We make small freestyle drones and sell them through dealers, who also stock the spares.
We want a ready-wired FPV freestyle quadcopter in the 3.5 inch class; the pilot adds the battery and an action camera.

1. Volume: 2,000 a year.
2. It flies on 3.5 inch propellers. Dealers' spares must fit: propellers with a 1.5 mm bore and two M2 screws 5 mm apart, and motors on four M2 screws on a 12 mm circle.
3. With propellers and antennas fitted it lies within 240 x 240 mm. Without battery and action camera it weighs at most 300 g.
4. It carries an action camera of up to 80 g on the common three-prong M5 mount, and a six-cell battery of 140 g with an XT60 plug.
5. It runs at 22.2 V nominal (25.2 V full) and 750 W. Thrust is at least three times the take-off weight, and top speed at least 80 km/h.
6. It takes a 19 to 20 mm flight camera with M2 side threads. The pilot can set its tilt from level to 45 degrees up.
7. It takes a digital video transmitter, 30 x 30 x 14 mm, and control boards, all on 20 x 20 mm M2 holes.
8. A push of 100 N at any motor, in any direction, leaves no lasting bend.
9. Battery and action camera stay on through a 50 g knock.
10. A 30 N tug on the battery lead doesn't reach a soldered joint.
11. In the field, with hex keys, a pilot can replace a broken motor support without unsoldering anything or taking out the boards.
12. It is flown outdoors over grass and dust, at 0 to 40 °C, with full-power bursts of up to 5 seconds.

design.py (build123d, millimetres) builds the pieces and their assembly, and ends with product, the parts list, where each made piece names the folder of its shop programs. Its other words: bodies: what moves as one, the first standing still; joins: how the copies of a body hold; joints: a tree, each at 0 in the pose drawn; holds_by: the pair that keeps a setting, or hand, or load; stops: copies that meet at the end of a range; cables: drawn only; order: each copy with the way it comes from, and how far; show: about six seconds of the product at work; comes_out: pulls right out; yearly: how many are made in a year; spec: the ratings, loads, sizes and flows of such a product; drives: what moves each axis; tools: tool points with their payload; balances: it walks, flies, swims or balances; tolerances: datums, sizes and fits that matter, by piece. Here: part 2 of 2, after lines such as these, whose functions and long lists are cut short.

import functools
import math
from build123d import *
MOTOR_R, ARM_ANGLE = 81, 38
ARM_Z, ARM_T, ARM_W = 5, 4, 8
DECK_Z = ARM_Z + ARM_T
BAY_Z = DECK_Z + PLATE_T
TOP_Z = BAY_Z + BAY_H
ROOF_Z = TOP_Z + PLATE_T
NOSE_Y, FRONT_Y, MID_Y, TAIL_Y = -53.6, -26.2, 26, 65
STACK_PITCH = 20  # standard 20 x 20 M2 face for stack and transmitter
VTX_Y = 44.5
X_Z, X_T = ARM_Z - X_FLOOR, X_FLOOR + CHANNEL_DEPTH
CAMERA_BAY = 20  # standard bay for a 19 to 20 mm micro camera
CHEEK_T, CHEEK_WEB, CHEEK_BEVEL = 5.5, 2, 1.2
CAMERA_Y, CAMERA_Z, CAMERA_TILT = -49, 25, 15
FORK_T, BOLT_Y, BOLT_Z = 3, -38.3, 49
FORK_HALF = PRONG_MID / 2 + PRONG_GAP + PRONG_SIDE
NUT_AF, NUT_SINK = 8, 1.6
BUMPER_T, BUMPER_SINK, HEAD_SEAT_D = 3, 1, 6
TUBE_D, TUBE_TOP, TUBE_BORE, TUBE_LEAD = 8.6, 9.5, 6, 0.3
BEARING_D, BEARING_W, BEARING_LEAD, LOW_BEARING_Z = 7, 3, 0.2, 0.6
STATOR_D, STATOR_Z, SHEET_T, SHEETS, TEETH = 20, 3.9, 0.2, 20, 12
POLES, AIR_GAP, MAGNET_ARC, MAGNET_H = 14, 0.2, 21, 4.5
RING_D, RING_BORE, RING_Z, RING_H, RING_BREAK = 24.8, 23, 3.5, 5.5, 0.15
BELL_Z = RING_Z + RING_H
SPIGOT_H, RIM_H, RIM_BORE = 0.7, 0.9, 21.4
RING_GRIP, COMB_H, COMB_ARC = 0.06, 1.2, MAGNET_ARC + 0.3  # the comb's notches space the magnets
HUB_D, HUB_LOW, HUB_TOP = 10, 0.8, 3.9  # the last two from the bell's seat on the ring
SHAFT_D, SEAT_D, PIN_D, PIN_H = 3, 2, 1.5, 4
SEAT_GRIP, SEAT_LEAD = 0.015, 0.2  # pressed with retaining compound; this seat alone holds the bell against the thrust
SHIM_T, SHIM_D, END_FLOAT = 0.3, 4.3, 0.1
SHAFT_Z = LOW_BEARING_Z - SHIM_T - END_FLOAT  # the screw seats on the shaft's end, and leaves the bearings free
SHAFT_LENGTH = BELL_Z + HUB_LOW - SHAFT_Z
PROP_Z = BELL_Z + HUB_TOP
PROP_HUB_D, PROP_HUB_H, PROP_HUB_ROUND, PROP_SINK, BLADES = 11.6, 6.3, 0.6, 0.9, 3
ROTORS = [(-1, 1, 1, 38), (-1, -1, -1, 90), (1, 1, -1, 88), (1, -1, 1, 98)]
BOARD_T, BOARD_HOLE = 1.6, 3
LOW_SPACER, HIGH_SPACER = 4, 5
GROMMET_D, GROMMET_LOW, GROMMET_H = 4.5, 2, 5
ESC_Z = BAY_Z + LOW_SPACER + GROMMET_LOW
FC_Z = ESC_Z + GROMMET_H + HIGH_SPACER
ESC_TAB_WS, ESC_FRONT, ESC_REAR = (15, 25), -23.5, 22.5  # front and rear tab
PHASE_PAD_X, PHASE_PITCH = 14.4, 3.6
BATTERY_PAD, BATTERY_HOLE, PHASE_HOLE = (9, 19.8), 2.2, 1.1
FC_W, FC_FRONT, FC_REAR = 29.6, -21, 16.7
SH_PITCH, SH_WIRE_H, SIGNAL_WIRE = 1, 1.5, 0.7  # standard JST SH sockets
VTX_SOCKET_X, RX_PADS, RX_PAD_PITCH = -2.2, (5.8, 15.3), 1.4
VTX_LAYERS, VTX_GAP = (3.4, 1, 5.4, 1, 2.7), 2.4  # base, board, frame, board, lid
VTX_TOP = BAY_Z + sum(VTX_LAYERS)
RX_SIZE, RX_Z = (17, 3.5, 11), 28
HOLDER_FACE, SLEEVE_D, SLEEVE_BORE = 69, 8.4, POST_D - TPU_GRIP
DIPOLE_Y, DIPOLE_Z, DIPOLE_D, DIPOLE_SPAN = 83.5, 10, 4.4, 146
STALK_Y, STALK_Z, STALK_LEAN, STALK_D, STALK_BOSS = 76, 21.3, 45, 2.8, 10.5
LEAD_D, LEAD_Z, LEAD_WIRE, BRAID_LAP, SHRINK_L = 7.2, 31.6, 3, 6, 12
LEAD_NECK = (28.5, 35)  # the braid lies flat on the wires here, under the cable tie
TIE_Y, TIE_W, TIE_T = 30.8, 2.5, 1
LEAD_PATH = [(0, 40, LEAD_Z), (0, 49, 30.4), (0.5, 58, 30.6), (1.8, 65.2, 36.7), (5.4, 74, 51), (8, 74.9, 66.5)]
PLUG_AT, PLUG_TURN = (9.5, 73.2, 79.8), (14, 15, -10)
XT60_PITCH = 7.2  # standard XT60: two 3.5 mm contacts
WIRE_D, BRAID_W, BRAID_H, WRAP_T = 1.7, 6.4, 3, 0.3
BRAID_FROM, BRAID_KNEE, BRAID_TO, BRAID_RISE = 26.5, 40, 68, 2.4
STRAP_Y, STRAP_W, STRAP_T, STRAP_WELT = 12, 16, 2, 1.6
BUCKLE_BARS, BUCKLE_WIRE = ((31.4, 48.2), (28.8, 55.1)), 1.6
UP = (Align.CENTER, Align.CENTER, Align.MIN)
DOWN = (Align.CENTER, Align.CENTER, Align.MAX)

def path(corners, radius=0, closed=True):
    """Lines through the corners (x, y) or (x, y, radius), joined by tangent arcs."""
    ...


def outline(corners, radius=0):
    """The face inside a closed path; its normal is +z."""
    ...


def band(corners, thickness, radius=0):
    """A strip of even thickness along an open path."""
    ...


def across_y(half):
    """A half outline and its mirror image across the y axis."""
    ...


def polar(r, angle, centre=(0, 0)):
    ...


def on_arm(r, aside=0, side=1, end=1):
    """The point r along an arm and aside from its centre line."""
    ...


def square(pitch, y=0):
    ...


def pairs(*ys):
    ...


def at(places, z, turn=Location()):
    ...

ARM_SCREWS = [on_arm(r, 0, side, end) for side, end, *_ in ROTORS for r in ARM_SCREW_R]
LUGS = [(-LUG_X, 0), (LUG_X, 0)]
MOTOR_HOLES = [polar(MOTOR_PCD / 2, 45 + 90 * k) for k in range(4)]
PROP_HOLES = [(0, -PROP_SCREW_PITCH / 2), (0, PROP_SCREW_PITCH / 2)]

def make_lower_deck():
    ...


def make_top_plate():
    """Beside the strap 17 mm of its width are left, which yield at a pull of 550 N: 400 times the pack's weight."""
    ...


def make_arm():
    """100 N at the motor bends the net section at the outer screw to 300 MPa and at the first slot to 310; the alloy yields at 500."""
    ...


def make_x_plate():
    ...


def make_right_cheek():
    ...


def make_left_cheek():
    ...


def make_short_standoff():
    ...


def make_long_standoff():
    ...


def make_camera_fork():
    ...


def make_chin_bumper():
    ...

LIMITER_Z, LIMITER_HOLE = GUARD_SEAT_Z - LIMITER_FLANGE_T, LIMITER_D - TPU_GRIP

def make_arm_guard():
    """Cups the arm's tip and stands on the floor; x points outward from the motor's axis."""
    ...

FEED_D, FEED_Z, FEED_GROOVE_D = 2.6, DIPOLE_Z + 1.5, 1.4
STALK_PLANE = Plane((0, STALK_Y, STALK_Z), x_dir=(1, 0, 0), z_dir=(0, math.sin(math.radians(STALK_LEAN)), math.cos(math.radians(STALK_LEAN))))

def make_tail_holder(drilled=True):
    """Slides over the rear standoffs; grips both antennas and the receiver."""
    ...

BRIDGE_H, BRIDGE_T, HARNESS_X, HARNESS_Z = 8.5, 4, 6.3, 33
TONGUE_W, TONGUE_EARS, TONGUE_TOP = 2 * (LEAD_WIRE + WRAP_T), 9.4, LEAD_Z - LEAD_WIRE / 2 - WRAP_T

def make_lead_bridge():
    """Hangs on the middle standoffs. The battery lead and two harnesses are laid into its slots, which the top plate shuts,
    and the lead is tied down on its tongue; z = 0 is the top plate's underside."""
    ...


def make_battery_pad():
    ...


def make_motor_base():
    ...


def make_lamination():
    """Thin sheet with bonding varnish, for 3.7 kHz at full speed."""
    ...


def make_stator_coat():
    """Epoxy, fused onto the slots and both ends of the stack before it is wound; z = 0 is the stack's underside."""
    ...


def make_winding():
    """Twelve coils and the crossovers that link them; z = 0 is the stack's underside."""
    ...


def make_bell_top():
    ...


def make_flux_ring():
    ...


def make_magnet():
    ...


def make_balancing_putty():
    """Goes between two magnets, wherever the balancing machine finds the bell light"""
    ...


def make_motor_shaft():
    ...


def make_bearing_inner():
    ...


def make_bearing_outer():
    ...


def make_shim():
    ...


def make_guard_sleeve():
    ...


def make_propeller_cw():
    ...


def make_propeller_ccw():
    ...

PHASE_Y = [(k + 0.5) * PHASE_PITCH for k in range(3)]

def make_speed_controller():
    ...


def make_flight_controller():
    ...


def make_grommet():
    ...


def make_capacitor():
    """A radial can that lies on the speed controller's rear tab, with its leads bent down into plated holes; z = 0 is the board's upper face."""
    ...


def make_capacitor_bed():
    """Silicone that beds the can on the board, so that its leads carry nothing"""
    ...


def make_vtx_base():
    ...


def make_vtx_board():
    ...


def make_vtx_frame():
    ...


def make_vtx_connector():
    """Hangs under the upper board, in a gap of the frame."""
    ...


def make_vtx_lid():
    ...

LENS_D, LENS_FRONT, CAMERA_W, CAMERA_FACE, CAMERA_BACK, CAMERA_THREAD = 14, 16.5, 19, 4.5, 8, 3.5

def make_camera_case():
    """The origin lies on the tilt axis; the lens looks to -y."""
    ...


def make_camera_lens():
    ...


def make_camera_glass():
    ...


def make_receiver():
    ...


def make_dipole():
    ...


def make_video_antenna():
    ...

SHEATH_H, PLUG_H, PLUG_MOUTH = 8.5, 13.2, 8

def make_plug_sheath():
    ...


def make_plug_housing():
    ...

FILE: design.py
def make_plug_contact():
    with BuildPart() as pin:
        Cylinder(3.5 / 2, PLUG_H - 1, align=UP)
        fillet(pin.faces().sort_by(Axis.Z)[-1].edges(), 0.6)
        with Locations((0, 0, PLUG_H)):
            Cylinder(0.9, 6, align=DOWN, mode=Mode.SUBTRACT)
            Box(4, 0.4, 6, align=DOWN, mode=Mode.SUBTRACT)
            Box(0.4, 4, 6, align=DOWN, mode=Mode.SUBTRACT)
    return pin.part


PLUG_PLACE = Location(PLUG_AT, PLUG_TURN)
LEAD_WAY = (Vector(PLUG_AT) - Vector(LEAD_PATH[-1])).normalized()
LEAD_END = Plane(LEAD_PATH[-1], x_dir=Plane(PLUG_PLACE).y_dir.cross(LEAD_WAY), z_dir=LEAD_WAY)


def lead_line():
    return Edge.make_spline([Vector(p) for p in LEAD_PATH], [Vector(0, 1, 0), LEAD_WAY])


def lead_section(y, grow, pitch=LEAD_WIRE, d=LEAD_WIRE):
    """Across the two wires where they lie side by side."""
    with BuildSketch(Plane.XZ.offset(-y)) as section:
        with Locations((0, LEAD_Z)):
            SlotCenterToCenter(pitch, d + 2 * grow)
    return section.sketch


def lead_core(grow):
    """The room that the two wires take in the braid, and so much more."""
    line, r = lead_line(), LEAD_D / 2 - WRAP_T
    sections = [*(lead_section(y, grow) for y in LEAD_NECK), lead_section(LEAD_PATH[0][1] + 0.3, grow, 0.2, 2 * r - 0.4)]
    with BuildPart() as core:
        with BuildSketch(Plane(line @ 0, z_dir=line % 0)):
            Circle(r + grow)
        sweep(path=line)
        with BuildSketch(LEAD_END):
            Circle(r + grow)
        extrude(amount=BRAID_LAP)
        loft(sections, ruled=True)
    return core.part


def make_lead_braid():
    outside, inside = lead_core(WRAP_T), lead_core(0)
    with BuildPart() as braid:
        add(outside)
        add(inside, mode=Mode.SUBTRACT)
    return braid.part


def make_cable_tie():
    """Round the bridge's tongue and the battery lead"""
    w, low, top = TONGUE_W / 2, TOP_Z - BRIDGE_H, LEAD_Z + LEAD_WIRE / 2 + WRAP_T
    loop = lambda grow: Plane.XZ * outline(across_y([(w + grow, low - grow, grow), (w + grow, top + grow, LEAD_WIRE / 2 + WRAP_T + grow)]))
    with BuildPart() as tie:
        extrude(loop(TIE_T), TIE_W / 2, both=True)
        with Locations((w, 0, low - TIE_T)):
            Box(3.6, TIE_W, 4, align=(Align.MIN, Align.CENTER, Align.MIN))
        extrude(loop(0), TIE_W / 2, both=True, mode=Mode.SUBTRACT)
    return tie.part


def make_lead_shrink():
    """Shrunk over the braid's end and onto the plug's two leads."""
    with BuildPart() as shrink:
        Cylinder(LEAD_D / 2 + WRAP_T, SHRINK_L, align=UP)
        chamfer(shrink.faces().sort_by(Axis.Z)[-1].edges(), 0.5)
        Cylinder(LEAD_D / 2, BRAID_LAP, align=UP, mode=Mode.SUBTRACT)
        with BuildSketch():
            SlotOverall(2 * LEAD_WIRE, LEAD_WIRE)
        extrude(amount=SHRINK_L, mode=Mode.SUBTRACT)
    return shrink.part


def make_plug_leads():
    """From the braid to the plug's contacts; z = 0 is the shrink tube's lower end."""
    mouth = Plane(LEAD_END.location.inverse() * PLUG_PLACE)
    with BuildPart() as leads:
        for plane, pitch in ((Plane.XY.offset(BRAID_LAP), LEAD_WIRE), (Plane.XY.offset(SHRINK_L), LEAD_WIRE), (mouth, LEAD_WIRE), (mouth.offset(SHEATH_H), XT60_PITCH)):
            with BuildSketch(plane):
                SlotCenterToCenter(pitch, LEAD_WIRE)
        loft(ruled=True)
    return leads.part


def braid_level(r):
    """Height of the motor leads' middle over the floor; they climb onto the deck."""
    return DECK_Z + WRAP_T + BRAID_H / 2 + BRAID_RISE * max(BRAID_KNEE - r, 0) / (BRAID_KNEE - BRAID_FROM)


def braid_section(r, grow):
    w, h, z = BRAID_W / 2 + grow, BRAID_H / 2 + grow, braid_level(r)
    return Plane.YZ.offset(r) * outline([(-w, z - h), (w, z - h), (w, z + h), (-w, z + h)], 1.2 + grow)


def sleeve(stations, inner):
    with BuildPart() as tube:
        loft([braid_section(r, inner + WRAP_T) for r in stations], ruled=True)
        loft([braid_section(r, inner) for r in stations], ruled=True, mode=Mode.SUBTRACT)
    return tube.part


def tape(start, end):
    """Cloth tape, wound round the arm and the braid."""
    def section(r, grow):
        w, top = ARM_W / 2 + grow, braid_level(r) + BRAID_H / 2 + grow
        return Plane.YZ.offset(r) * outline(across_y([(w, ARM_Z - grow, grow), (w, DECK_Z + 0.2), (BRAID_W / 2 + 0.1 + grow, top, 1 + grow)]))
    with BuildPart() as wrap:
        loft([section(r, WRAP_T) for r in (start, end)], ruled=True)
        loft([section(r, 0) for r in (start, end)], ruled=True, mode=Mode.SUBTRACT)
    return wrap.part


ROOT_TAPE, TIP_TAPE, TIP_SHRINK = 32, 60.5, 53


def make_motor_braid():
    return sleeve((BRAID_FROM, BRAID_KNEE, BRAID_TO), -WRAP_T)


def make_root_shrink():
    return sleeve((BRAID_FROM, ROOT_TAPE), 0)


def make_tip_shrink():
    return sleeve((TIP_SHRINK, TIP_TAPE), 0)


def make_root_tape():
    return tape(ROOT_TAPE, BRAID_KNEE)


def make_tip_tape():
    return tape(TIP_TAPE, BRAID_TO - 1)


def make_strap():
    """Runs from the buckle under the top plate, over the top, through the buckle and back on itself."""
    under, (sewn, turned) = TOP_Z - STRAP_T / 2, BUCKLE_BARS
    over = [(-12.2, 56.4, 12), (-4.6, 60.7, 14), (3.4, 62.3, 20), (12.4, 62.1, 9), (19.4, 58.9, 20), (turned[0] - 1, turned[1] - 1.5)]
    run = band([(sewn[0] + 1.2, sewn[1] - 1), (33.2, 38.5, 6), (26, 33.4, 8), (15, under, 10), (-14.8, under, 3), (-16.6, 40, 5), (-16.2, 47, 15), *over], STRAP_T)
    back = [(turned[0] + 1, turned[1] + 1.5), (21, 61.7, 20), (13.4, 65.4, 11), (3, 65.6, 22), (-6, 63.8, 16), (-14.9, 58.5, 14), (-19.2, 50)]
    tab = band([(sewn[0] + 2.6, sewn[1] - 1), (34.6, 42.6, 2), (36.2, 40)], STRAP_T - 0.6)
    pile = band([(25.4, 57.2), (20.2, 60.3, 20), (12.9, 63.7, 10), (3.2, 63.9, 21), (-5.3, 62.2, 15), (-13.5, 57.4, 13), (-17.7, 48, 15), (-18, 39)], STRAP_T + 0.6)
    with BuildPart() as strap:
        for thickness, welt in ((STRAP_T - 0.8, 0), (STRAP_T, STRAP_WELT)):
            with BuildPart():
                extrude(Plane.XZ * band(back, thickness), STRAP_W / 2 - welt, both=True)
                with BuildSketch(Plane.YZ):
                    with Locations((0, 70)):
                        RectangleRounded(STRAP_W + 0.2 - 2 * welt, 41 - 2 * welt, 6 - welt)
                extrude(amount=40, both=True, mode=Mode.INTERSECT)
        extrude(Plane.XZ * tab, STRAP_W / 2, both=True)
        extrude(Plane.XZ * run, STRAP_W / 2, both=True)
        extrude(Plane.XZ * pile, STRAP_W / 2 - 0.8, both=True)
        with BuildSketch(Plane.XZ):
            with Locations(BUCKLE_BARS):
                Circle(2.9)
        extrude(amount=STRAP_W / 2, both=True)
        with Locations([Location((x, 0, z), (90, 0, 0)) for x, z in BUCKLE_BARS]):
            Cylinder(3.3, STRAP_W - 2 * STRAP_WELT)
        with Locations([Location((x, 0, z), (90, 0, 0)) for x, z in BUCKLE_BARS]):
            Cylinder(BUCKLE_WIRE / 2, STRAP_W + 1, mode=Mode.SUBTRACT)
    return strap.part


def make_buckle():
    w, h = STRAP_W / 2 + 1.4, math.dist(*BUCKLE_BARS)
    line = path([(-w, 0), (w, 0), (w, h), (-w, h)], 1.3)
    with BuildPart() as buckle:
        with BuildSketch(Plane(line @ 0, z_dir=line % 0)):
            Circle(BUCKLE_WIRE / 2)
        sweep(path=line)
    return buckle.part


# ---- Fasteners: the origin is the face that bears on the work
def socket_screw(d, length, head_d, head_h, key, domed=True):
    with BuildPart() as screw:
        if domed:
            with BuildSketch(Plane.XZ):
                with BuildLine():
                    Polyline((0.62 * key, head_h), (0, head_h), (0, 0), (head_d / 2, 0), (head_d / 2, 0.15 * head_h))
                    RadiusArc((0.62 * key, head_h), (head_d / 2, 0.15 * head_h), 0.45 * head_d)
                make_face()
            revolve(axis=Axis.Z)
        else:
            Cylinder(head_d / 2, head_h, align=UP)
            chamfer(screw.faces().sort_by(Axis.Z)[-1].edges(), 0.2 * head_h)
        Cylinder(d / 2, length, align=DOWN)
        chamfer(screw.faces().sort_by(Axis.Z)[0].edges(), 0.12 * d)
        with BuildSketch(Plane.XY.offset(head_h)):
            RegularPolygon(key / 2, 6, major_radius=False)
        extrude(amount=-0.65 * head_h, mode=Mode.SUBTRACT)
    return screw.part


BUTTON_HEADS = {2: (3.6, 1.2, 1.3), 3: (5.7, 1.65, 2)}  # diameter, height, key


def make_button_screw(d, length):
    return socket_screw(d, length, *BUTTON_HEADS[d])


FORK_BOLT_L, FLANGE_NUT_H = 22, 5


def make_fork_bolt():
    return socket_screw(5, FORK_BOLT_L, 10, 2, 4, domed=False)


def hex_nut(d, flats, height):
    with BuildPart() as nut:
        with BuildSketch():
            RegularPolygon(flats / 2, 6, major_radius=False)
            Circle(d / 2, mode=Mode.SUBTRACT)
        extrude(amount=height)
    return nut.part


def make_flange_nut():
    body = hex_nut(5, NUT_AF, FLANGE_NUT_H - 1)
    with BuildPart() as nut:
        add(body)
        revolve(Plane.XZ * outline([(2.5, 3.3), (4, 3.3), (5.7, 4.3), (5.7, FLANGE_NUT_H), (3.1, FLANGE_NUT_H), (2.5, FLANGE_NUT_H - 0.5)]), Axis.Z)
        with Locations((0, 0, FLANGE_NUT_H)):
            with PolarLocations(4.8, 20):
                Box(2.4, 0.3, 0.4, rotation=(0, 0, 35), mode=Mode.SUBTRACT)
    return nut.part


def make_lock_nut():
    body = hex_nut(2, 4, 1.6)
    with BuildPart() as nut:
        add(body)
        with Locations((0, 0, 1.6)):
            Cone(1.9, 1.6, 0.6, align=UP)
        Hole(2 / 2)
    return nut.part


def make_spacer(length):
    return hex_nut(2, 4, length)


# ---- Places
FLIP = Rot(180, 0, 0)


def arm_place(side, end):
    return Rot(0, 0, math.degrees(math.atan2(*on_arm(1, 0, side, end)[::-1])))


ARMS = [arm_place(side, end) for side, end, *_ in ROTORS]
STATORS = [place * Pos(MOTOR_R, 0, DECK_Z) for place in ARMS]
SPINS = [Location((*on_arm(MOTOR_R, 0, side, end), DECK_Z), (0, 0, angle)) for side, end, _, angle in ROTORS]
MAGNET_Z = BELL_Z - SPIGOT_H - MAGNET_H
BEARING_LEVELS = (LOW_BEARING_Z, TUBE_TOP - BEARING_W)
CAMERA_PLACE = Location((0, CAMERA_Y, CAMERA_Z), (-CAMERA_TILT, 0, 0))
VTX_LEVELS = [BAY_Z + sum(VTX_LAYERS[:k]) for k in range(5)]
BUCKLE_UP = Vector(BUCKLE_BARS[1][0] - BUCKLE_BARS[0][0], 0, BUCKLE_BARS[1][1] - BUCKLE_BARS[0][1])
BUCKLE_PLACE = Plane((BUCKLE_BARS[0][0], STRAP_Y, BUCKLE_BARS[0][1]), x_dir=(0, 1, 0), z_dir=Vector(0, 1, 0).cross(BUCKLE_UP)).location


def cheek_place(side):
    return Plane((side * CAMERA_BAY / 2, 0, 0), x_dir=(0, -1, 0), z_dir=(-1, 0, 0)).location


if __name__ == "__main__":
    arm, guard, base, lamination, winding = make_arm(), make_arm_guard(), make_motor_base(), make_lamination(), make_winding()
    bell, flux_ring, magnet, shaft, shim = make_bell_top(), make_flux_ring(), make_magnet(), make_motor_shaft(), make_shim()
    coat, putty, limiter = make_stator_coat(), make_balancing_putty(), make_guard_sleeve()
    inner, outer, prop = make_bearing_inner(), make_bearing_outer(), {1: make_propeller_ccw(), -1: make_propeller_cw()}
    short_post, long_post, grommet, vtx_board, contact = make_short_standoff(), make_long_standoff(), make_grommet(), make_vtx_board(), make_plug_contact()
    vtx_connector, lock_nut, low_spacer, high_spacer = make_vtx_connector(), make_lock_nut(), make_spacer(LOW_SPACER), make_spacer(HIGH_SPACER)
    braid, root_shrink, tip_shrink, root_tape, tip_tape = make_motor_braid(), make_root_shrink(), make_tip_shrink(), make_root_tape(), make_tip_tape()
    screw = functools.cache(make_button_screw)
    assembly = Compound(children=[
        Pos(0, 0, X_Z) * make_x_plate(),  # X plate-1
        *[place * Pos(0, 0, ARM_Z) * arm for place in ARMS],  # Arm
        Pos(0, 0, DECK_Z) * make_lower_deck(),  # Lower deck-1
        *[place * screw(2, 8) for place in at(ARM_SCREWS, X_Z, FLIP)],  # Arm screw
        *[place * screw(2, 6) for place in at(LUGS, BAY_Z)],  # Lug screw
        *[place * screw(2, 30) for place in at(square(STACK_PITCH), X_Z, FLIP)],  # Stack screw
        *[place * short_post for place in at(pairs(FRONT_Y), BAY_Z)],  # Short standoff
        *[place * long_post for place in at(pairs(MID_Y, TAIL_Y), BAY_Z)],  # Long standoff
        *[place * screw(3, 8) for place in at(pairs(FRONT_Y, MID_Y, TAIL_Y), DECK_Z, FLIP)],  # Deck screw
        cheek_place(-1) * make_right_cheek(),  # Right cheek-1
        cheek_place(1) * make_left_cheek(),  # Left cheek-1
        Pos(0, 0, DECK_Z - BUMPER_T) * make_chin_bumper(),  # Chin bumper-1
        *[place * screw(3, 8) for place in at(pairs(NOSE_Y), DECK_Z - BUMPER_T + BUMPER_SINK, FLIP)],  # Chin screw
        Pos(0, 0, TOP_Z) * make_top_plate(),  # Top plate-1
        *[place * screw(3, 8) for place in at(pairs(MID_Y, TAIL_Y), ROOF_Z)],  # Top screw
        Pos(0, 0, ROOF_Z) * make_camera_fork(),  # Camera fork-1
        *[place * screw(3, 10) for place in at(pairs(NOSE_Y), ROOF_Z + FORK_T)],  # Front fork screw
        *[place * screw(3, 16) for place in at(pairs(FRONT_Y), ROOF_Z + FORK_T)],  # Rear fork screw
        Location((FORK_HALF, BOLT_Y, BOLT_Z), (0, 90, 0)) * make_fork_bolt(),  # Fork bolt-1
        Location((NUT_SINK - FORK_HALF, BOLT_Y, BOLT_Z), (0, -90, 30)) * make_flange_nut(),  # Flange nut-1

        Pos(0, 0, ROOF_Z) * make_battery_pad(),  # Battery pad-1
        Pos(0, STRAP_Y, 0) * make_strap(),  # Battery strap-1
        BUCKLE_PLACE * make_buckle(),  # Strap buckle-1
        Location() * make_tail_holder(),  # Tail holder-1
        Pos(0, MID_Y, TOP_Z) * make_lead_bridge(),  # Lead bridge-1
        *[place * Pos(MOTOR_R, 0, 0) * guard for place in ARMS],  # Arm guard
        *[place * base for place in STATORS],  # Motor base
        *[place * hole * limiter for place in STATORS for hole in at(MOTOR_HOLES, LIMITER_Z - DECK_Z)],  # Guard sleeve
        *[place * hole * screw(2, 8) for place in STATORS for hole in at(MOTOR_HOLES, LIMITER_Z - DECK_Z, FLIP)],  # Motor screw
        *[place * Pos(0, 0, STATOR_Z + k * SHEET_T) * lamination for place in STATORS for k in range(SHEETS)],  # Lamination
        *[place * Pos(0, 0, STATOR_Z) * coat for place in STATORS],  # Stator coat
        *[place * Pos(0, 0, STATOR_Z) * winding for place in STATORS],  # Stator winding
        *[place * Pos(0, 0, z) * outer for place in STATORS for z in BEARING_LEVELS],  # Bearing outer ring
        *[place * Pos(0, 0, z) * inner for place in SPINS for z in BEARING_LEVELS],  # Bearing inner ring
        *[place * Pos(0, 0, SHAFT_Z) * shaft for place in SPINS],  # Motor shaft
        *[place * Pos(0, 0, z) * shim for place in SPINS for z in (LOW_BEARING_Z - SHIM_T, TUBE_TOP)],  # Shim
        *[place * Pos(0, 0, SHAFT_Z) * FLIP * screw(2, 3) for place in SPINS],  # Shaft screw
        *[place * Pos(0, 0, BELL_Z) * bell for place in SPINS],  # Bell top
        *[place * Pos(0, 0, RING_Z) * flux_ring for place in SPINS],  # Flux ring
        *[place * Location((0, 0, MAGNET_Z), (0, 0, k * 360 / POLES)) * magnet for place in SPINS for k in range(POLES)],  # Magnet
        *[place * Location((0, 0, MAGNET_Z), (0, 0, 180 / POLES)) * putty for place in SPINS],  # Balancing putty
        *[place * Pos(0, 0, PROP_Z) * prop[1] for place, rotor in zip(SPINS, ROTORS) if rotor[2] > 0],  # Propeller CCW
        *[place * Pos(0, 0, PROP_Z) * prop[-1] for place, rotor in zip(SPINS, ROTORS) if rotor[2] < 0],  # Propeller CW
        *[place * hole * screw(2, 8) for place in SPINS for hole in at(PROP_HOLES, PROP_Z + PROP_HUB_H - PROP_SINK)],  # Propeller screw
        *[place * braid for place in ARMS],  # Motor braid
        *[place * root_shrink for place in ARMS],  # Root shrink
        *[place * tip_shrink for place in ARMS],  # Tip shrink
        *[place * root_tape for place in ARMS],  # Root tape
        *[place * tip_tape for place in ARMS],  # Tip tape
        *[place * low_spacer for place in at(square(STACK_PITCH), BAY_Z)],  # Low spacer
        Pos(0, 0, ESC_Z) * make_speed_controller(),  # Speed controller-1
        *[place * high_spacer for place in at(square(STACK_PITCH), ESC_Z - GROMMET_LOW + GROMMET_H)],  # High spacer
        Pos(0, 0, FC_Z) * make_flight_controller(),  # Flight controller-1
        *[place * grommet for z in (ESC_Z, FC_Z) for place in at(square(STACK_PITCH), z - GROMMET_LOW)],  # Grommet
        *[place * lock_nut for place in at(square(STACK_PITCH), FC_Z - GROMMET_LOW + GROMMET_H) + at(square(STACK_PITCH, VTX_Y), VTX_TOP)],  # Lock nut
        Pos(0, 0, ESC_Z + BOARD_T) * make_capacitor(),  # Capacitor-1
        Pos(0, 0, ESC_Z + BOARD_T) * make_capacitor_bed(),  # Capacitor bed-1
        Pos(0, VTX_Y, VTX_LEVELS[0]) * make_vtx_base(),  # Transmitter base-1
        *[Pos(0, VTX_Y, z) * vtx_board for z in VTX_LEVELS[1::2]],  # Transmitter board
        Pos(0, VTX_Y, VTX_LEVELS[2]) * make_vtx_frame(),  # Transmitter frame-1
        *[Pos(side * 13.6, VTX_Y, VTX_LEVELS[3]) * vtx_connector for side in (-1, 1)],  # Transmitter connector
        Pos(0, VTX_Y, VTX_LEVELS[4]) * make_vtx_lid(),  # Transmitter lid-1
        *[place * screw(2, 18) for place in at(square(STACK_PITCH, VTX_Y), DECK_Z, FLIP)],  # Transmitter screw
        CAMERA_PLACE * make_camera_case(),  # Camera case-1
        CAMERA_PLACE * make_camera_lens(),  # Camera lens-1
        CAMERA_PLACE * make_camera_glass(),  # Camera glass-1
        *[Location((side * (CAMERA_BAY / 2 + CHEEK_WEB), CAMERA_Y, CAMERA_Z), (0, side * 90, 0)) * screw(2, 5) for side in (-1, 1)],  # Camera screw
        Pos(0, HOLDER_FACE + RX_SIZE[1] / 2, RX_Z) * make_receiver(),  # Receiver-1
        Pos(0, DIPOLE_Y, DIPOLE_Z) * make_dipole(),  # Receiver antenna-1
        STALK_PLANE.location * make_video_antenna(),  # Video antenna-1
        Location() * make_lead_braid(),  # Lead braid-1
        Pos(0, TIE_Y, 0) * make_cable_tie(),  # Cable tie-1
        LEAD_END.location * make_lead_shrink(),  # Lead shrink-1
        LEAD_END.location * make_plug_leads(),  # Plug leads-1
        PLUG_PLACE * make_plug_sheath(),  # Plug sheath-1
        PLUG_PLACE * Pos(0, 0, SHEATH_H) * make_plug_housing(),  # Plug housing-1
        *[PLUG_PLACE * Pos(side * XT60_PITCH / 2, 0, SHEATH_H) * contact for side in (-1, 1)],  # Plug contact
    ])


# ---- The product
def names(piece, count, group=0):
    """The copies of a piece: the first so many, or those of the next groups of that size."""
    return [f"{piece}-{group * count + k + 1}" for k in range(count)]


def put(copies, way=(0, 0, 1), travel=30):
    return {"put": [copies] if isinstance(copies, str) else copies, "from": list(way), "travel": travel}


def laid(copies, how):
    return {"put": copies, "in_place": how}


BELOW = (0, 0, -1)
CORE_COLOURS = {0: "red silicone", 1: "black silicone"}
PROPELLERS = ["Propeller CCW-1", "Propeller CW-1", "Propeller CW-2", "Propeller CCW-2"]
ROTOR_NAMES = ["rear right rotor", "front right rotor", "rear left rotor", "front left rotor"]
TRANSMITTER = ["Transmitter base-1", *names("Transmitter board", 2), "Transmitter frame-1", *names("Transmitter connector", 2), "Transmitter lid-1"]
CAMERA = ["Camera case-1", "Camera lens-1", "Camera glass-1"]
PLUG = ["Plug leads-1", "Plug sheath-1", "Plug housing-1", *names("Plug contact", 2)]


def rotor_copies(k):
    return [f"Motor shaft-{k + 1}", f"Bell top-{k + 1}", f"Flux ring-{k + 1}", f"Shaft screw-{k + 1}", f"Balancing putty-{k + 1}", PROPELLERS[k], *names("Magnet", POLES, k),
            *names("Bearing inner ring", 2, k), *names("Shim", 2, k), *names("Propeller screw", 2, k)]


def motor_joins(k):
    base, bell, flux_ring, n = f"Motor base-{k + 1}", f"Bell top-{k + 1}", f"Flux ring-{k + 1}", k + 1
    sheets, coat = names("Lamination", SHEETS, k), f"Stator coat-{n}"
    return [*([sheet, held, "glue"] for sheet, below in zip(sheets, [coat, *sheets]) for held in (below, base)), [f"Stator winding-{n}", coat, "tie"],
            *([sleeve, f"Arm guard-{n}", "press"] for sleeve in names("Guard sleeve", 4, k)),
            *([race, base, "press"] for race in names("Bearing outer ring", 2, k)),
            *([race, f"Motor shaft-{n}", "press"] for race in names("Bearing inner ring", 2, k)),  # a light push fit, so that the bell can be drawn off
            [f"Motor shaft-{n}", bell, "press"], [flux_ring, bell, "press"],
            *([copy, flux_ring, "glue"] for copy in (*names("Magnet", POLES, k), f"Balancing putty-{n}")),
            *([f"{end} shrink-{n}", f"Motor braid-{n}", "crimp"] for end in ("Root", "Tip")),
            *([f"{end} tape-{n}", f"{held}-{n}", "glue"] for end in ("Root", "Tip") for held in ("Arm", "Motor braid"))]


def motor_steps(k):
    n, shims = k + 1, names("Shim", 2, k)
    low, high = zip(names("Bearing outer ring", 2, k), names("Bearing inner ring", 2, k))
    # The stack is bonded on a keyed mandrel and gauged to 0.1; the magnets' poles alternate, and the finished bell is balanced on its shaft.
    stator = [*(put(sheet) for sheet in names("Lamination", SHEETS, k)), laid([f"Stator coat-{n}"], "poured"), laid([f"Stator winding-{n}"], "wound")]
    rotor = [put(f"Bell top-{n}"), put(f"Flux ring-{n}", BELOW), put(names("Magnet", POLES, k), BELOW), put(f"Motor shaft-{n}", BELOW), laid([f"Balancing putty-{n}"], "poured"), put(shims[1], BELOW)]
    # A tube anvil comes up through the empty lower seat, backs the upper bearing's inner ring and guides the shaft as it goes in.
    # The lower bearing follows under a flat punch that bears on both its rings, with the base's lobes clamped in the nest and the bell's hub on an anvil.
    return [{"group": f"motor {n}", "steps": [
        put(f"Motor base-{n}"), put(list(high)), {"group": f"stator {n}", "steps": stator}, put(f"@stator {n}"),
        {"group": f"bell {n}", "steps": rotor}, put(f"@bell {n}"), put(list(low), BELOW), put(shims[0], BELOW), put(f"Shaft screw-{n}", BELOW)]},
        {"group": f"guard {n}", "steps": [put(f"Arm guard-{n}"), put(names("Guard sleeve", 4, k), BELOW)]},
        put(f"@guard {n}", BELOW), put(f"@motor {n}"), put(names("Motor screw", 4, k), BELOW)]


def cable(d, finish, *stations):
    """Stations are (point, direction), or (point, direction, body) off the frame."""
    return {"d": d, "finish": finish, "through": [[s[2] if len(s) > 2 else "frame", [round(v, 2) for v in s[0]], [round(v, 3) for v in Vector(s[1]).normalized()]] for s in stations]}


def motor_leads(side, end):
    inward, slope = on_arm(-1, 0, side, end), BRAID_RISE / (BRAID_KNEE - BRAID_FROM)
    for k, y in enumerate(PHASE_Y):
        aside = (k - 1) * (WIRE_D + 0.1)
        run = [((*on_arm(r, aside, side, end), z), (*inward, rise)) for r, z, rise in (
            (MOTOR_R - 8.8, DECK_Z + 2.3, -0.1), (BRAID_TO, braid_level(BRAID_TO), 0), (BRAID_KNEE + 2, braid_level(BRAID_KNEE), 0), (BRAID_FROM + 1, braid_level(BRAID_FROM + 1), 1.5 * slope))]
        yield cable(WIRE_D, "red silicone" if k == 1 else "black silicone", *run, ((side * (PHASE_PAD_X + 1), end * y, ESC_Z + BOARD_T + WIRE_D / 2 + 0.45), (-0.6 * side, -0.75 * end, 0.3)))


def battery_wire(side):
    line, aside = lead_line(), Vector(side * LEAD_WIRE / 2, 0, 0)
    (x, y), level = BATTERY_PAD, [((aside.X, y, LEAD_Z), (0, 1, 0)) for y in (MID_Y - BRIDGE_T / 2, LEAD_NECK[1])]
    inside = [(line @ t + aside, line % t) for t in (0.04, 0.2, 0.35, 0.5, 0.65, 0.8)]
    return cable(LEAD_WIRE, "red silicone" if side > 0 else "black silicone", ((side * x, y, ESC_Z + BOARD_T + 0.6), (-0.1 * side, 0, 1)),
                 ((side * 5.4, y, 28.6), (-0.7 * side, 0.1, 0.7)), *level, *inside,
                 (LEAD_END.from_local_coords(aside + Vector(0, 0, BRAID_LAP)), LEAD_WAY))


def harness_wire(k):
    x, turn, low, high = (k - 3.5) * SH_PITCH, ESC_FRONT - 1.2, ESC_Z + BOARD_T + SH_WIRE_H, FC_Z - SH_WIRE_H
    return cable(SIGNAL_WIRE, CORE_COLOURS.get(k, "white silicone"), ((x, ESC_FRONT + 0.3, low), (0, -1, 0)), ((x, turn, low), (0, -1, 0)),
                 ((x, turn - (high - low) / 2, (low + high) / 2), (0, 0, 1)), ((x, turn, high), (0, 1, 0)), ((x, FC_FRONT + 0.3, high), (0, 1, 0)))


def transmitter_wire(k):
    aside, up = polar(SIGNAL_WIRE, (180, 240, 120, 300, 60, 0)[k])
    spread = (k - 2.5) * SH_PITCH
    return cable(SIGNAL_WIRE, CORE_COLOURS.get(k, "white silicone"), ((VTX_SOCKET_X + spread, FC_REAR - 0.3, FC_Z + BOARD_T + SH_WIRE_H), (-0.2, 1, 0)),
                 *(((aside - HARNESS_X, y, z + up), (0, 1, rise)) for y, z, rise in ((MID_Y - 2, HARNESS_Z, 0), (MID_Y + 5, HARNESS_Z, -0.05), (45, 29.5, -0.25))),
                 ((0.8 * spread - HARNESS_X + 1.3, 56, VTX_TOP + 0.3), (0, 1, -0.8)))


def receiver_wire(k):
    aside, up = polar(0.75 * SIGNAL_WIRE, 225 - 90 * k)
    spread = (k - 1.5) * RX_PAD_PITCH
    return cable(SIGNAL_WIRE, CORE_COLOURS.get(k, "white silicone"), ((RX_PADS[0] + spread, RX_PADS[1], FC_Z + BOARD_T), (0, 0.7, 0.7)),
                 *(((aside + HARNESS_X, y, z + up), (0, 1, rise)) for y, z, rise in ((MID_Y - 2, HARNESS_Z, 0), (MID_Y + 5, HARNESS_Z, -0.05), (55, 29.5, -0.1))),
                 ((HARNESS_X + 0.7 * spread, HOLDER_FACE, RX_Z - 1), (0, 1, 0)))


def threads(male, d, pitch, *spans):
    return [{"male": male, "d": d, "pitch": pitch, "from": list(a), "to": list(b)} for a, b in spans]


def m2_screw(length, kind=""):
    return {"bought": f"button head socket screw M2x{length}, grade 12.9{kind}", "material": "bolt steel 23MnB4", "finish": "blackened steel", "threads": threads(True, 2, 0.4, ((0, 0, 0), (0, 0, -length)))}


def spacer(length):
    return {"bought": f"nylon hexagon spacer M2x{length}", "material": "PA6", "finish": "black plastic", "threads": threads(False, 2, 0.4, ((0, 0, 0), (0, 0, length)))}


def made(piece, material, finish):
    return {piece: {"folder": piece.lower().replace(" ", "_"), "material": material, "finish": finish}}


def unit(name, material, finish, grams, **more):
    return {"bought": name, "material": material, "finish": finish, "grams": grams, **more}


CARBON, ORANGE, SMOKE, BRIGHT = "#202124 anodised aluminium", "#ffa31f plastic", "#55555e plastic", "nickel"
VTX_UNIT = "digital video transmitter, 20 x 20 mount, 7.4 to 26.4 V 7 W"
CAMERA_UNIT = "digital micro FPV camera 19 mm, 5 V 1 W"
PLUG_UNIT = "XT60H-M battery plug with 16 AWG leads, 60 A"
STRAP_UNIT = "hook-and-loop battery strap 16 x 200 with buckle"
LOCKED, PATCHED = " with thread lock", " with a nylon thread lock patch"  # a patch bears resetting, and doesn't craze polycarbonate
CAMERA_RANGE = [-25, 35]  # about 10 down to 50 up

product = {
    "name": "3.5 inch FPV freestyle quadcopter",
    "yearly": 2000,
    "balances": True,
    "pieces": {
        **made("Arm", "aluminium 7075-T6", CARBON), **made("Lower deck", "aluminium 7075-T6", CARBON), **made("Top plate", "aluminium 7075-T6", CARBON),
        **made("X plate", "aluminium 7075-T6", "#34353a anodised aluminium"),
        **made("Right cheek", "aluminium 7075-T6", "#2a2b30 anodised aluminium"), **made("Left cheek", "aluminium 7075-T6", "#2a2b30 anodised aluminium"),
        **made("Short standoff", "aluminium 7075-T6", "#7c7f88 anodised aluminium"), **made("Long standoff", "aluminium 7075-T6", "#5c5e66 anodised aluminium"),
        **made("Camera fork", "TPU", ORANGE), **made("Chin bumper", "TPU", ORANGE), **made("Arm guard", "TPU", ORANGE), **made("Tail holder", "TPU", ORANGE), **made("Lead bridge", "TPU", ORANGE),
        **made("Battery pad", "rubber EPDM", "black rubber"),
        **made("Motor base", "aluminium 7075-T6", "#3a3a3e anodised aluminium"), **made("Bell top", "aluminium 7075-T6", "#6a6466 anodised aluminium"),
        **made("Lamination", "electrical steel M270-35A", "steel"), **made("Flux ring", "mild steel S235", "#9a9aa4 nickel"), **made("Motor shaft", "stainless steel 420", "stainless steel"),
        **made("Propeller CW", "PC", SMOKE), **made("Propeller CCW", "PC", SMOKE),
        **made("Speed controller", "FR4", "black plastic"), **made("Flight controller", "FR4", "black plastic"),
        "Stator winding": unit("enamelled copper wire 0.3 mm, wound as the 12 coils of a 2004 brushless motor, 1800 rpm/V 25 V 380 W", "copper", "copper", 2.4),
        "Stator coat": unit("epoxy resin insulating powder, class F, fused 0.15 thick", "epoxy resin", "#17382e plastic", 0.2),
        "Magnet": unit("neodymium arc magnet N52H 4.5 x 4 x 1.3, half of them north inward and half south", "neodymium", "nickel", 0.17),
        "Balancing putty": unit("epoxy resin balancing putty", "epoxy resin", "#2a56a8 plastic", 0.01),
        "Guard sleeve": unit("flanged steel spacer sleeve for M2, 3.2 x 1.8", "stainless steel 303", "stainless steel", 0.09),
        "Bearing outer ring": {"bought": "BEARING 683"}, "Bearing inner ring": {"bought": "BEARING 683"},
        "Shim": unit("brass shim washer 3 x 4.3 x 0.3", "brass C260", "brass", 0.02),
        "Deck screw": {"bought": f"ISO7380 M3x8{LOCKED}", "finish": BRIGHT}, "Chin screw": {"bought": f"ISO7380 M3x8{LOCKED}", "finish": BRIGHT}, "Top screw": {"bought": f"ISO7380 M3x8{LOCKED}", "finish": BRIGHT},
        "Front fork screw": {"bought": f"ISO7380 M3x10{LOCKED}", "finish": BRIGHT}, "Rear fork screw": {"bought": f"ISO7380 M3x16{LOCKED}", "finish": BRIGHT},
        "Lug screw": {**m2_screw(6, LOCKED), "finish": BRIGHT}, "Camera screw": {**m2_screw(5, PATCHED), "finish": BRIGHT}, "Stack screw": m2_screw(30), "Transmitter screw": m2_screw(18),
        "Arm screw": m2_screw(8, LOCKED), "Motor screw": m2_screw(8, LOCKED), "Propeller screw": m2_screw(8, PATCHED), "Shaft screw": m2_screw(3, LOCKED),
        "Lock nut": {"bought": "ISO10511 M2"}, "Low spacer": spacer(LOW_SPACER), "High spacer": spacer(HIGH_SPACER),
        "Fork bolt": unit(f"low head socket screw M5x22{PATCHED}", "stainless steel 304", "stainless steel", 4.2, threads=threads(True, 5, 0.8, ((0, 0, 0), (0, 0, -FORK_BOLT_L)))),
        "Flange nut": unit("serrated flange nut DIN 6923 M5", "stainless steel 304", "stainless steel", 1.7, threads=threads(False, 5, 0.8, ((0, 0, 0), (0, 0, FLANGE_NUT_H)))),
        "Grommet": unit("silicone stack grommet M2 for a 3 mm hole", "silicone", "black rubber", 0.06),
        "Capacitor": unit("polymer capacitor 330 uF 35 V low ESR, 8 x 12", "aluminium", "black plastic", 1.1),
        "Capacitor bed": unit("neutral-cure silicone adhesive", "silicone", "black silicone", 0.1), "Cable tie": unit("nylon cable tie 2.5 x 100, trimmed", "PA6", "black plastic", 0.1),
        "Transmitter base": unit(VTX_UNIT, "aluminium", "aluminium", 4.5), "Transmitter board": unit(VTX_UNIT, "FR4", "#3a3c34 plastic", 3),
        "Transmitter frame": unit(VTX_UNIT, "aluminium", "aluminium", 5), "Transmitter lid": unit(VTX_UNIT, "aluminium", "aluminium", 3.5),
        "Transmitter connector": unit(VTX_UNIT, "PA6", "#4a3626 plastic", 0.1),
        "Camera case": unit(CAMERA_UNIT, "aluminium", "aluminium", 4.5, threads=threads(False, 2, 0.4, *(((side * CAMERA_BAY / 2, 0, 0), (side * (CAMERA_BAY / 2 - CAMERA_THREAD), 0, 0)) for side in (-1, 1)))),
        "Camera lens": unit(CAMERA_UNIT, "aluminium", "black paint", 3), "Camera glass": unit(CAMERA_UNIT, "glass", "#0c1412 glass", 0.5),
        "Receiver": unit("868/915 MHz nano radio receiver in heat-shrink, 5 V 0.5 W", "FR4", "black plastic", 1),
        "Receiver antenna": unit("868/915 MHz half-wave T dipole receiver antenna", "PVC", "black plastic", 2.2), "Video antenna": unit("5.8 GHz circular video antenna", "ABS", "black plastic", 3),
        "Plug sheath": unit(PLUG_UNIT, "PA6", "#3c3c42 plastic", 0.8), "Plug housing": unit(PLUG_UNIT, "PA6", "#ffb530 plastic", 1.4), "Plug contact": unit(PLUG_UNIT, "brass C360", "gold", 1),
        "Plug leads": unit(PLUG_UNIT, "silicone", "red silicone", 0.5),
        "Lead braid": unit("braided polyester cable sleeve 7 mm", "fabric", "#8da514 fabric", 0.7), "Motor braid": unit("braided polyester cable sleeve 5 mm", "fabric", "#6f9c14 fabric", 0.25),
        "Lead shrink": unit("adhesive-lined heat-shrink tube 9 mm", "rubber", "black rubber", 0.2),
        "Root shrink": unit("heat-shrink tube 6 mm", "rubber", "black rubber", 0.05), "Tip shrink": unit("heat-shrink tube 6 mm", "rubber", "black rubber", 0.05),
        "Root tape": unit("acetate cloth tape 8 mm", "fabric", "black fabric", 0.1), "Tip tape": unit("acetate cloth tape 8 mm", "fabric", "black fabric", 0.1),
        "Battery strap": unit(STRAP_UNIT, "fabric", "black fabric", 5), "Strap buckle": unit(STRAP_UNIT, "stainless steel 304", "chrome", 0.8),
    },
    "bodies": {"frame": ["X plate-1"], **{name: rotor_copies(k) for k, name in enumerate(ROTOR_NAMES)},
               "flight camera": [*CAMERA, *names("Camera screw", 2)], "action camera pivot": ["Fork bolt-1"]},
    "joins": [
        *(join for k in range(4) for join in motor_joins(k)), ["Flange nut-1", "Camera fork-1", "press"],
        ["Battery pad-1", "Top plate-1", "glue"], ["Battery strap-1", "Top plate-1", "tie"], ["Capacitor-1", "Speed controller-1", "solder"],
        *(["Capacitor bed-1", held, "glue"] for held in ("Capacitor-1", "Speed controller-1")),
        *([copy, "Tail holder-1", "press"] for copy in ("Receiver-1", "Receiver antenna-1", "Video antenna-1")),
        *(["Lead bridge-1", post, "press"] for post in names("Long standoff", 2)), *(["Cable tie-1", held, "tie"] for held in ("Lead braid-1", "Lead bridge-1")),
        ["Lead shrink-1", "Lead braid-1", "crimp"], ["Lead shrink-1", "Plug leads-1", "crimp"],
        ["Plug sheath-1", "Plug housing-1", "snap"], *([contact, *held] for contact in names("Plug contact", 2) for held in (("Plug housing-1", "press"), ("Plug leads-1", "solder"))),
    ],
    # The press fit alone holds the flux ring on the bell; its bore is gauged before plating.
    # The shaft's seat and the bell's bore are held close, so that every pair is tight and none overstrains the hub beside the propeller's threads.
    "tolerances": {"Flux ring": {"features": [{"at": [RING_BORE / 2, 0, RING_H / 2], "size": "H7"}]},
                   "Bell top": {"features": [{"at": [(RING_BORE + RING_GRIP) / 2, 0, -SPIGOT_H / 2], "size": "h7"}, {"at": [SEAT_D / 2, 0, (HUB_LOW + HUB_TOP) / 2], "size": "H6"}]},
                   "Motor shaft": {"features": [{"at": [(SEAT_D + SEAT_GRIP) / 2, 0, SHAFT_LENGTH + (HUB_TOP - HUB_LOW) / 2], "size": "h5"}]}},
    "joints": [
        *({"name": name, "type": "hinge", "on": "frame", "moves": name, "at": [*on_arm(MOTOR_R, 0, side, end), DECK_Z + BELL_Z / 2], "axis": [0, 0, 1]} for name, (side, end, *_) in zip(ROTOR_NAMES, ROTORS)),
        {"name": "flight camera tilt", "type": "hinge", "on": "frame", "moves": "flight camera", "at": [0, CAMERA_Y, CAMERA_Z], "axis": [-1, 0, 0], "range": CAMERA_RANGE,
         "holds_by": ["Camera case-1", "Right cheek-1"]},
        {"name": "action camera tilt", "type": "screw", "on": "frame", "moves": "action camera pivot", "at": [0, BOLT_Y, BOLT_Z], "axis": [1, 0, 0], "pitch": 0.8, "range": [0, 2880],
         "comes_out": True, "holds_by": ["Fork bolt-1", "Camera fork-1"]},
    ],
    "stops": [{"joint": "flight camera tilt", "at": CAMERA_RANGE[0], "between": ["Camera case-1", "Top plate-1"]},
              {"joint": "flight camera tilt", "at": CAMERA_RANGE[1], "between": ["Camera lens-1", "Top plate-1"]}],
    # 1800 rpm/V gives 0.0053 N m an ampere: 8.5 A rated, 15 A peak, 32,000 rpm under load.
    "drives": [{"joint": name, "by": [f"Stator winding-{k + 1}", f"Flux ring-{k + 1}"], "rated": 0.045, "peak": 0.08, "speed": 192000, "brake": False} for k, name in enumerate(ROTOR_NAMES)],
    "tools": [{"on": "Camera fork-1", "at": [0, BOLT_Y, BOLT_Z], "payload_kg": 0.08}],
    # Rails: VBAT, 22.2 V (25.2 full), 34 A rated and 60 A peak, from the six-cell pack through the XT60 and two 16 AWG wires to the speed controller, its capacitor and its 26 V suppressor.
    #   On the speed controller a 36 V step-down converter gives 12 V 0.2 A for the gate drivers, and a regulator 3.3 V for its four processors and the current amplifier.
    #   On the flight controller two 36 V step-down converters: 9 V 1 A for the transmitter; 5 V 1 A for the receiver and two spare sockets. A diode keeps USB off the pack's rail, and a TVS array guards its data lines.
    #   3.3 V 0.3 A from its regulator, for processor, gyro and log memory.
    # Each motor: three half bridges of 40 V 70 A transistors, their gate drivers with pull-downs on the inputs, and one processor on the speed controller, by three 20 AWG leads. It has no brake or encoder; position comes from back-EMF.
    # The four processors sense the speed controller's temperature and ease the power back before it overheats, with enough thrust left to land; where they start has to be found by test at 40 C.
    # The speed controller's narrowest neck, 58 mm of 1 oz copper, warms by 5 C at 34 A, and by 20 C with all four motors held at their peak.
    # Eight-way harness: VBAT, ground, four throttle signals, current and telemetry. Transmitter: 9 V, ground and a serial port, by its harness.
    # The camera is fed by the transmitter through its coaxial cable, whose bow takes up the tilt. Stop: the radio's disarm switch or loss of signal, through the receiver's four wires.
    "cables": [
        *(lead for side, end, *_ in ROTORS for lead in motor_leads(side, end)), battery_wire(-1), battery_wire(1),
        *(harness_wire(k) for k in range(8)),
        *(transmitter_wire(k) for k in range(6)), *(receiver_wire(k) for k in range(4)),
        cable(1.6, "black rubber", ((CAMERA_PLACE * Pos(6, CAMERA_BACK, 0)).position, Plane(CAMERA_PLACE).y_dir, "flight camera"),
              ((7, -30, 15.5), (0, 1, -0.5)), ((5, -16, 12.4), (-0.1, 1, 0)), ((4, 12, 12.4), (-0.1, 1, 0)), ((0, VTX_Y - 14.5, 16), (0, 1, 0.1))),
        cable(1.3, "black rubber", ((0, VTX_Y + 14.5, 19), (0, 1, 0)), ((0, STALK_Y, STALK_Z), STALK_PLANE.z_dir)),
        cable(1.1, "black rubber", ((-4, HOLDER_FACE, RX_Z - 4), (0, -1, -0.6)), ((-3, HOLDER_FACE - 3, 17), (0, 0.2, -1)), ((0, STALK_Y - 1, FEED_Z), (0, 1, 0)), ((0, DIPOLE_Y - 1.6, FEED_Z), (0, 1, 0))),
    ],
    # Wires are threaded and soldered as their parts go in; the battery lead is soldered to the open speed controller and tied down before the flight controller covers it.
    "order": [
        put("X plate-1"), *(put(arm) for arm in names("Arm", 4)), put("Lower deck-1"),
        # The arm screws are tightened first. The lug screws take 0.1 N m and thread lock, and the seam over the lugs stays open.
        put(names("Arm screw", 8), BELOW), put(names("Lug screw", 2)), put(names("Stack screw", 4), BELOW, 40), put(names("Low spacer", 4)),
        put([*names("Short standoff", 2), *names("Long standoff", 4)]), put(names("Deck screw", 6), BELOW),
        put(["Right cheek-1", "Left cheek-1"]), put("Chin bumper-1", BELOW), put(names("Chin screw", 2), BELOW),
        *(step for k in range(4) for step in motor_steps(k)),
        laid(names("Motor braid", 4), "threaded"), laid([*names("Root shrink", 4), *names("Tip shrink", 4)], "threaded"), laid([*names("Root tape", 4), *names("Tip tape", 4)], "wound"),
        put(TRANSMITTER), put(names("Transmitter screw", 4), BELOW), put(names("Lock nut", 4, 1)),
        put(CAMERA), put("Camera screw-1", (-1, 0, 0), 10), put("Camera screw-2", (1, 0, 0), 10),
        {"group": "tail", "steps": [put("Tail holder-1"), put("Receiver-1", (0, -1, 0)), put("Receiver antenna-1", (1, 0, 0), 100), put("Video antenna-1", STALK_PLANE.z_dir)]}, put("@tail", travel=40),
        {"group": "speed controller", "steps": [put("Speed controller-1"), put(names("Grommet", 4)), put("Capacitor-1"), laid(["Capacitor bed-1"], "poured")]}, put("@speed controller"),
        put("Lead bridge-1"), {"group": "battery lead", "steps": [put(PLUG), laid(["Lead braid-1"], "threaded"), laid(["Lead shrink-1"], "threaded")]}, put("@battery lead"), laid(["Cable tie-1"], "tied"),
        put(names("High spacer", 4)), {"group": "flight controller", "steps": [put("Flight controller-1"), put(names("Grommet", 4, 1))]}, put("@flight controller"), put(names("Lock nut", 4)),
        {"put": ["Top plate-1"], "path": [[0, 0, 1], [0, -25, 0], [0, 0, 30]]}, put(names("Top screw", 4)), put("Camera fork-1"), put([*names("Front fork screw", 2), *names("Rear fork screw", 2)]),
        put("Flange nut-1", (-1, 0, 0)), put("Fork bolt-1", (1, 0, 0)), put("Battery pad-1", travel=10), laid(["Battery strap-1", "Strap buckle-1"], "threaded"),
        put(PROPELLERS), put(names("Propeller screw", 8)),
    ],
    "show": [
        {"move": {"flight camera tilt": 30}, "seconds": 0.8}, {"move": {"flight camera tilt": 10}, "seconds": 0.6},
        {"move": {name: hand * 360 for name, (_, _, hand, _) in zip(ROTOR_NAMES, ROTORS)}, "seconds": 1.2},
        {"move": {name: hand * 1800 for name, (_, _, hand, _) in zip(ROTOR_NAMES, ROTORS)}, "seconds": 2, "steady": True},
        {"move": {name: hand * (3240 + 360 * hand) for name, (_, _, hand, _) in zip(ROTOR_NAMES, ROTORS)}, "seconds": 1.6, "steady": True},
    ],
    "spec": {"grams": 245, "volts": 22.2, "watts": 750},
}
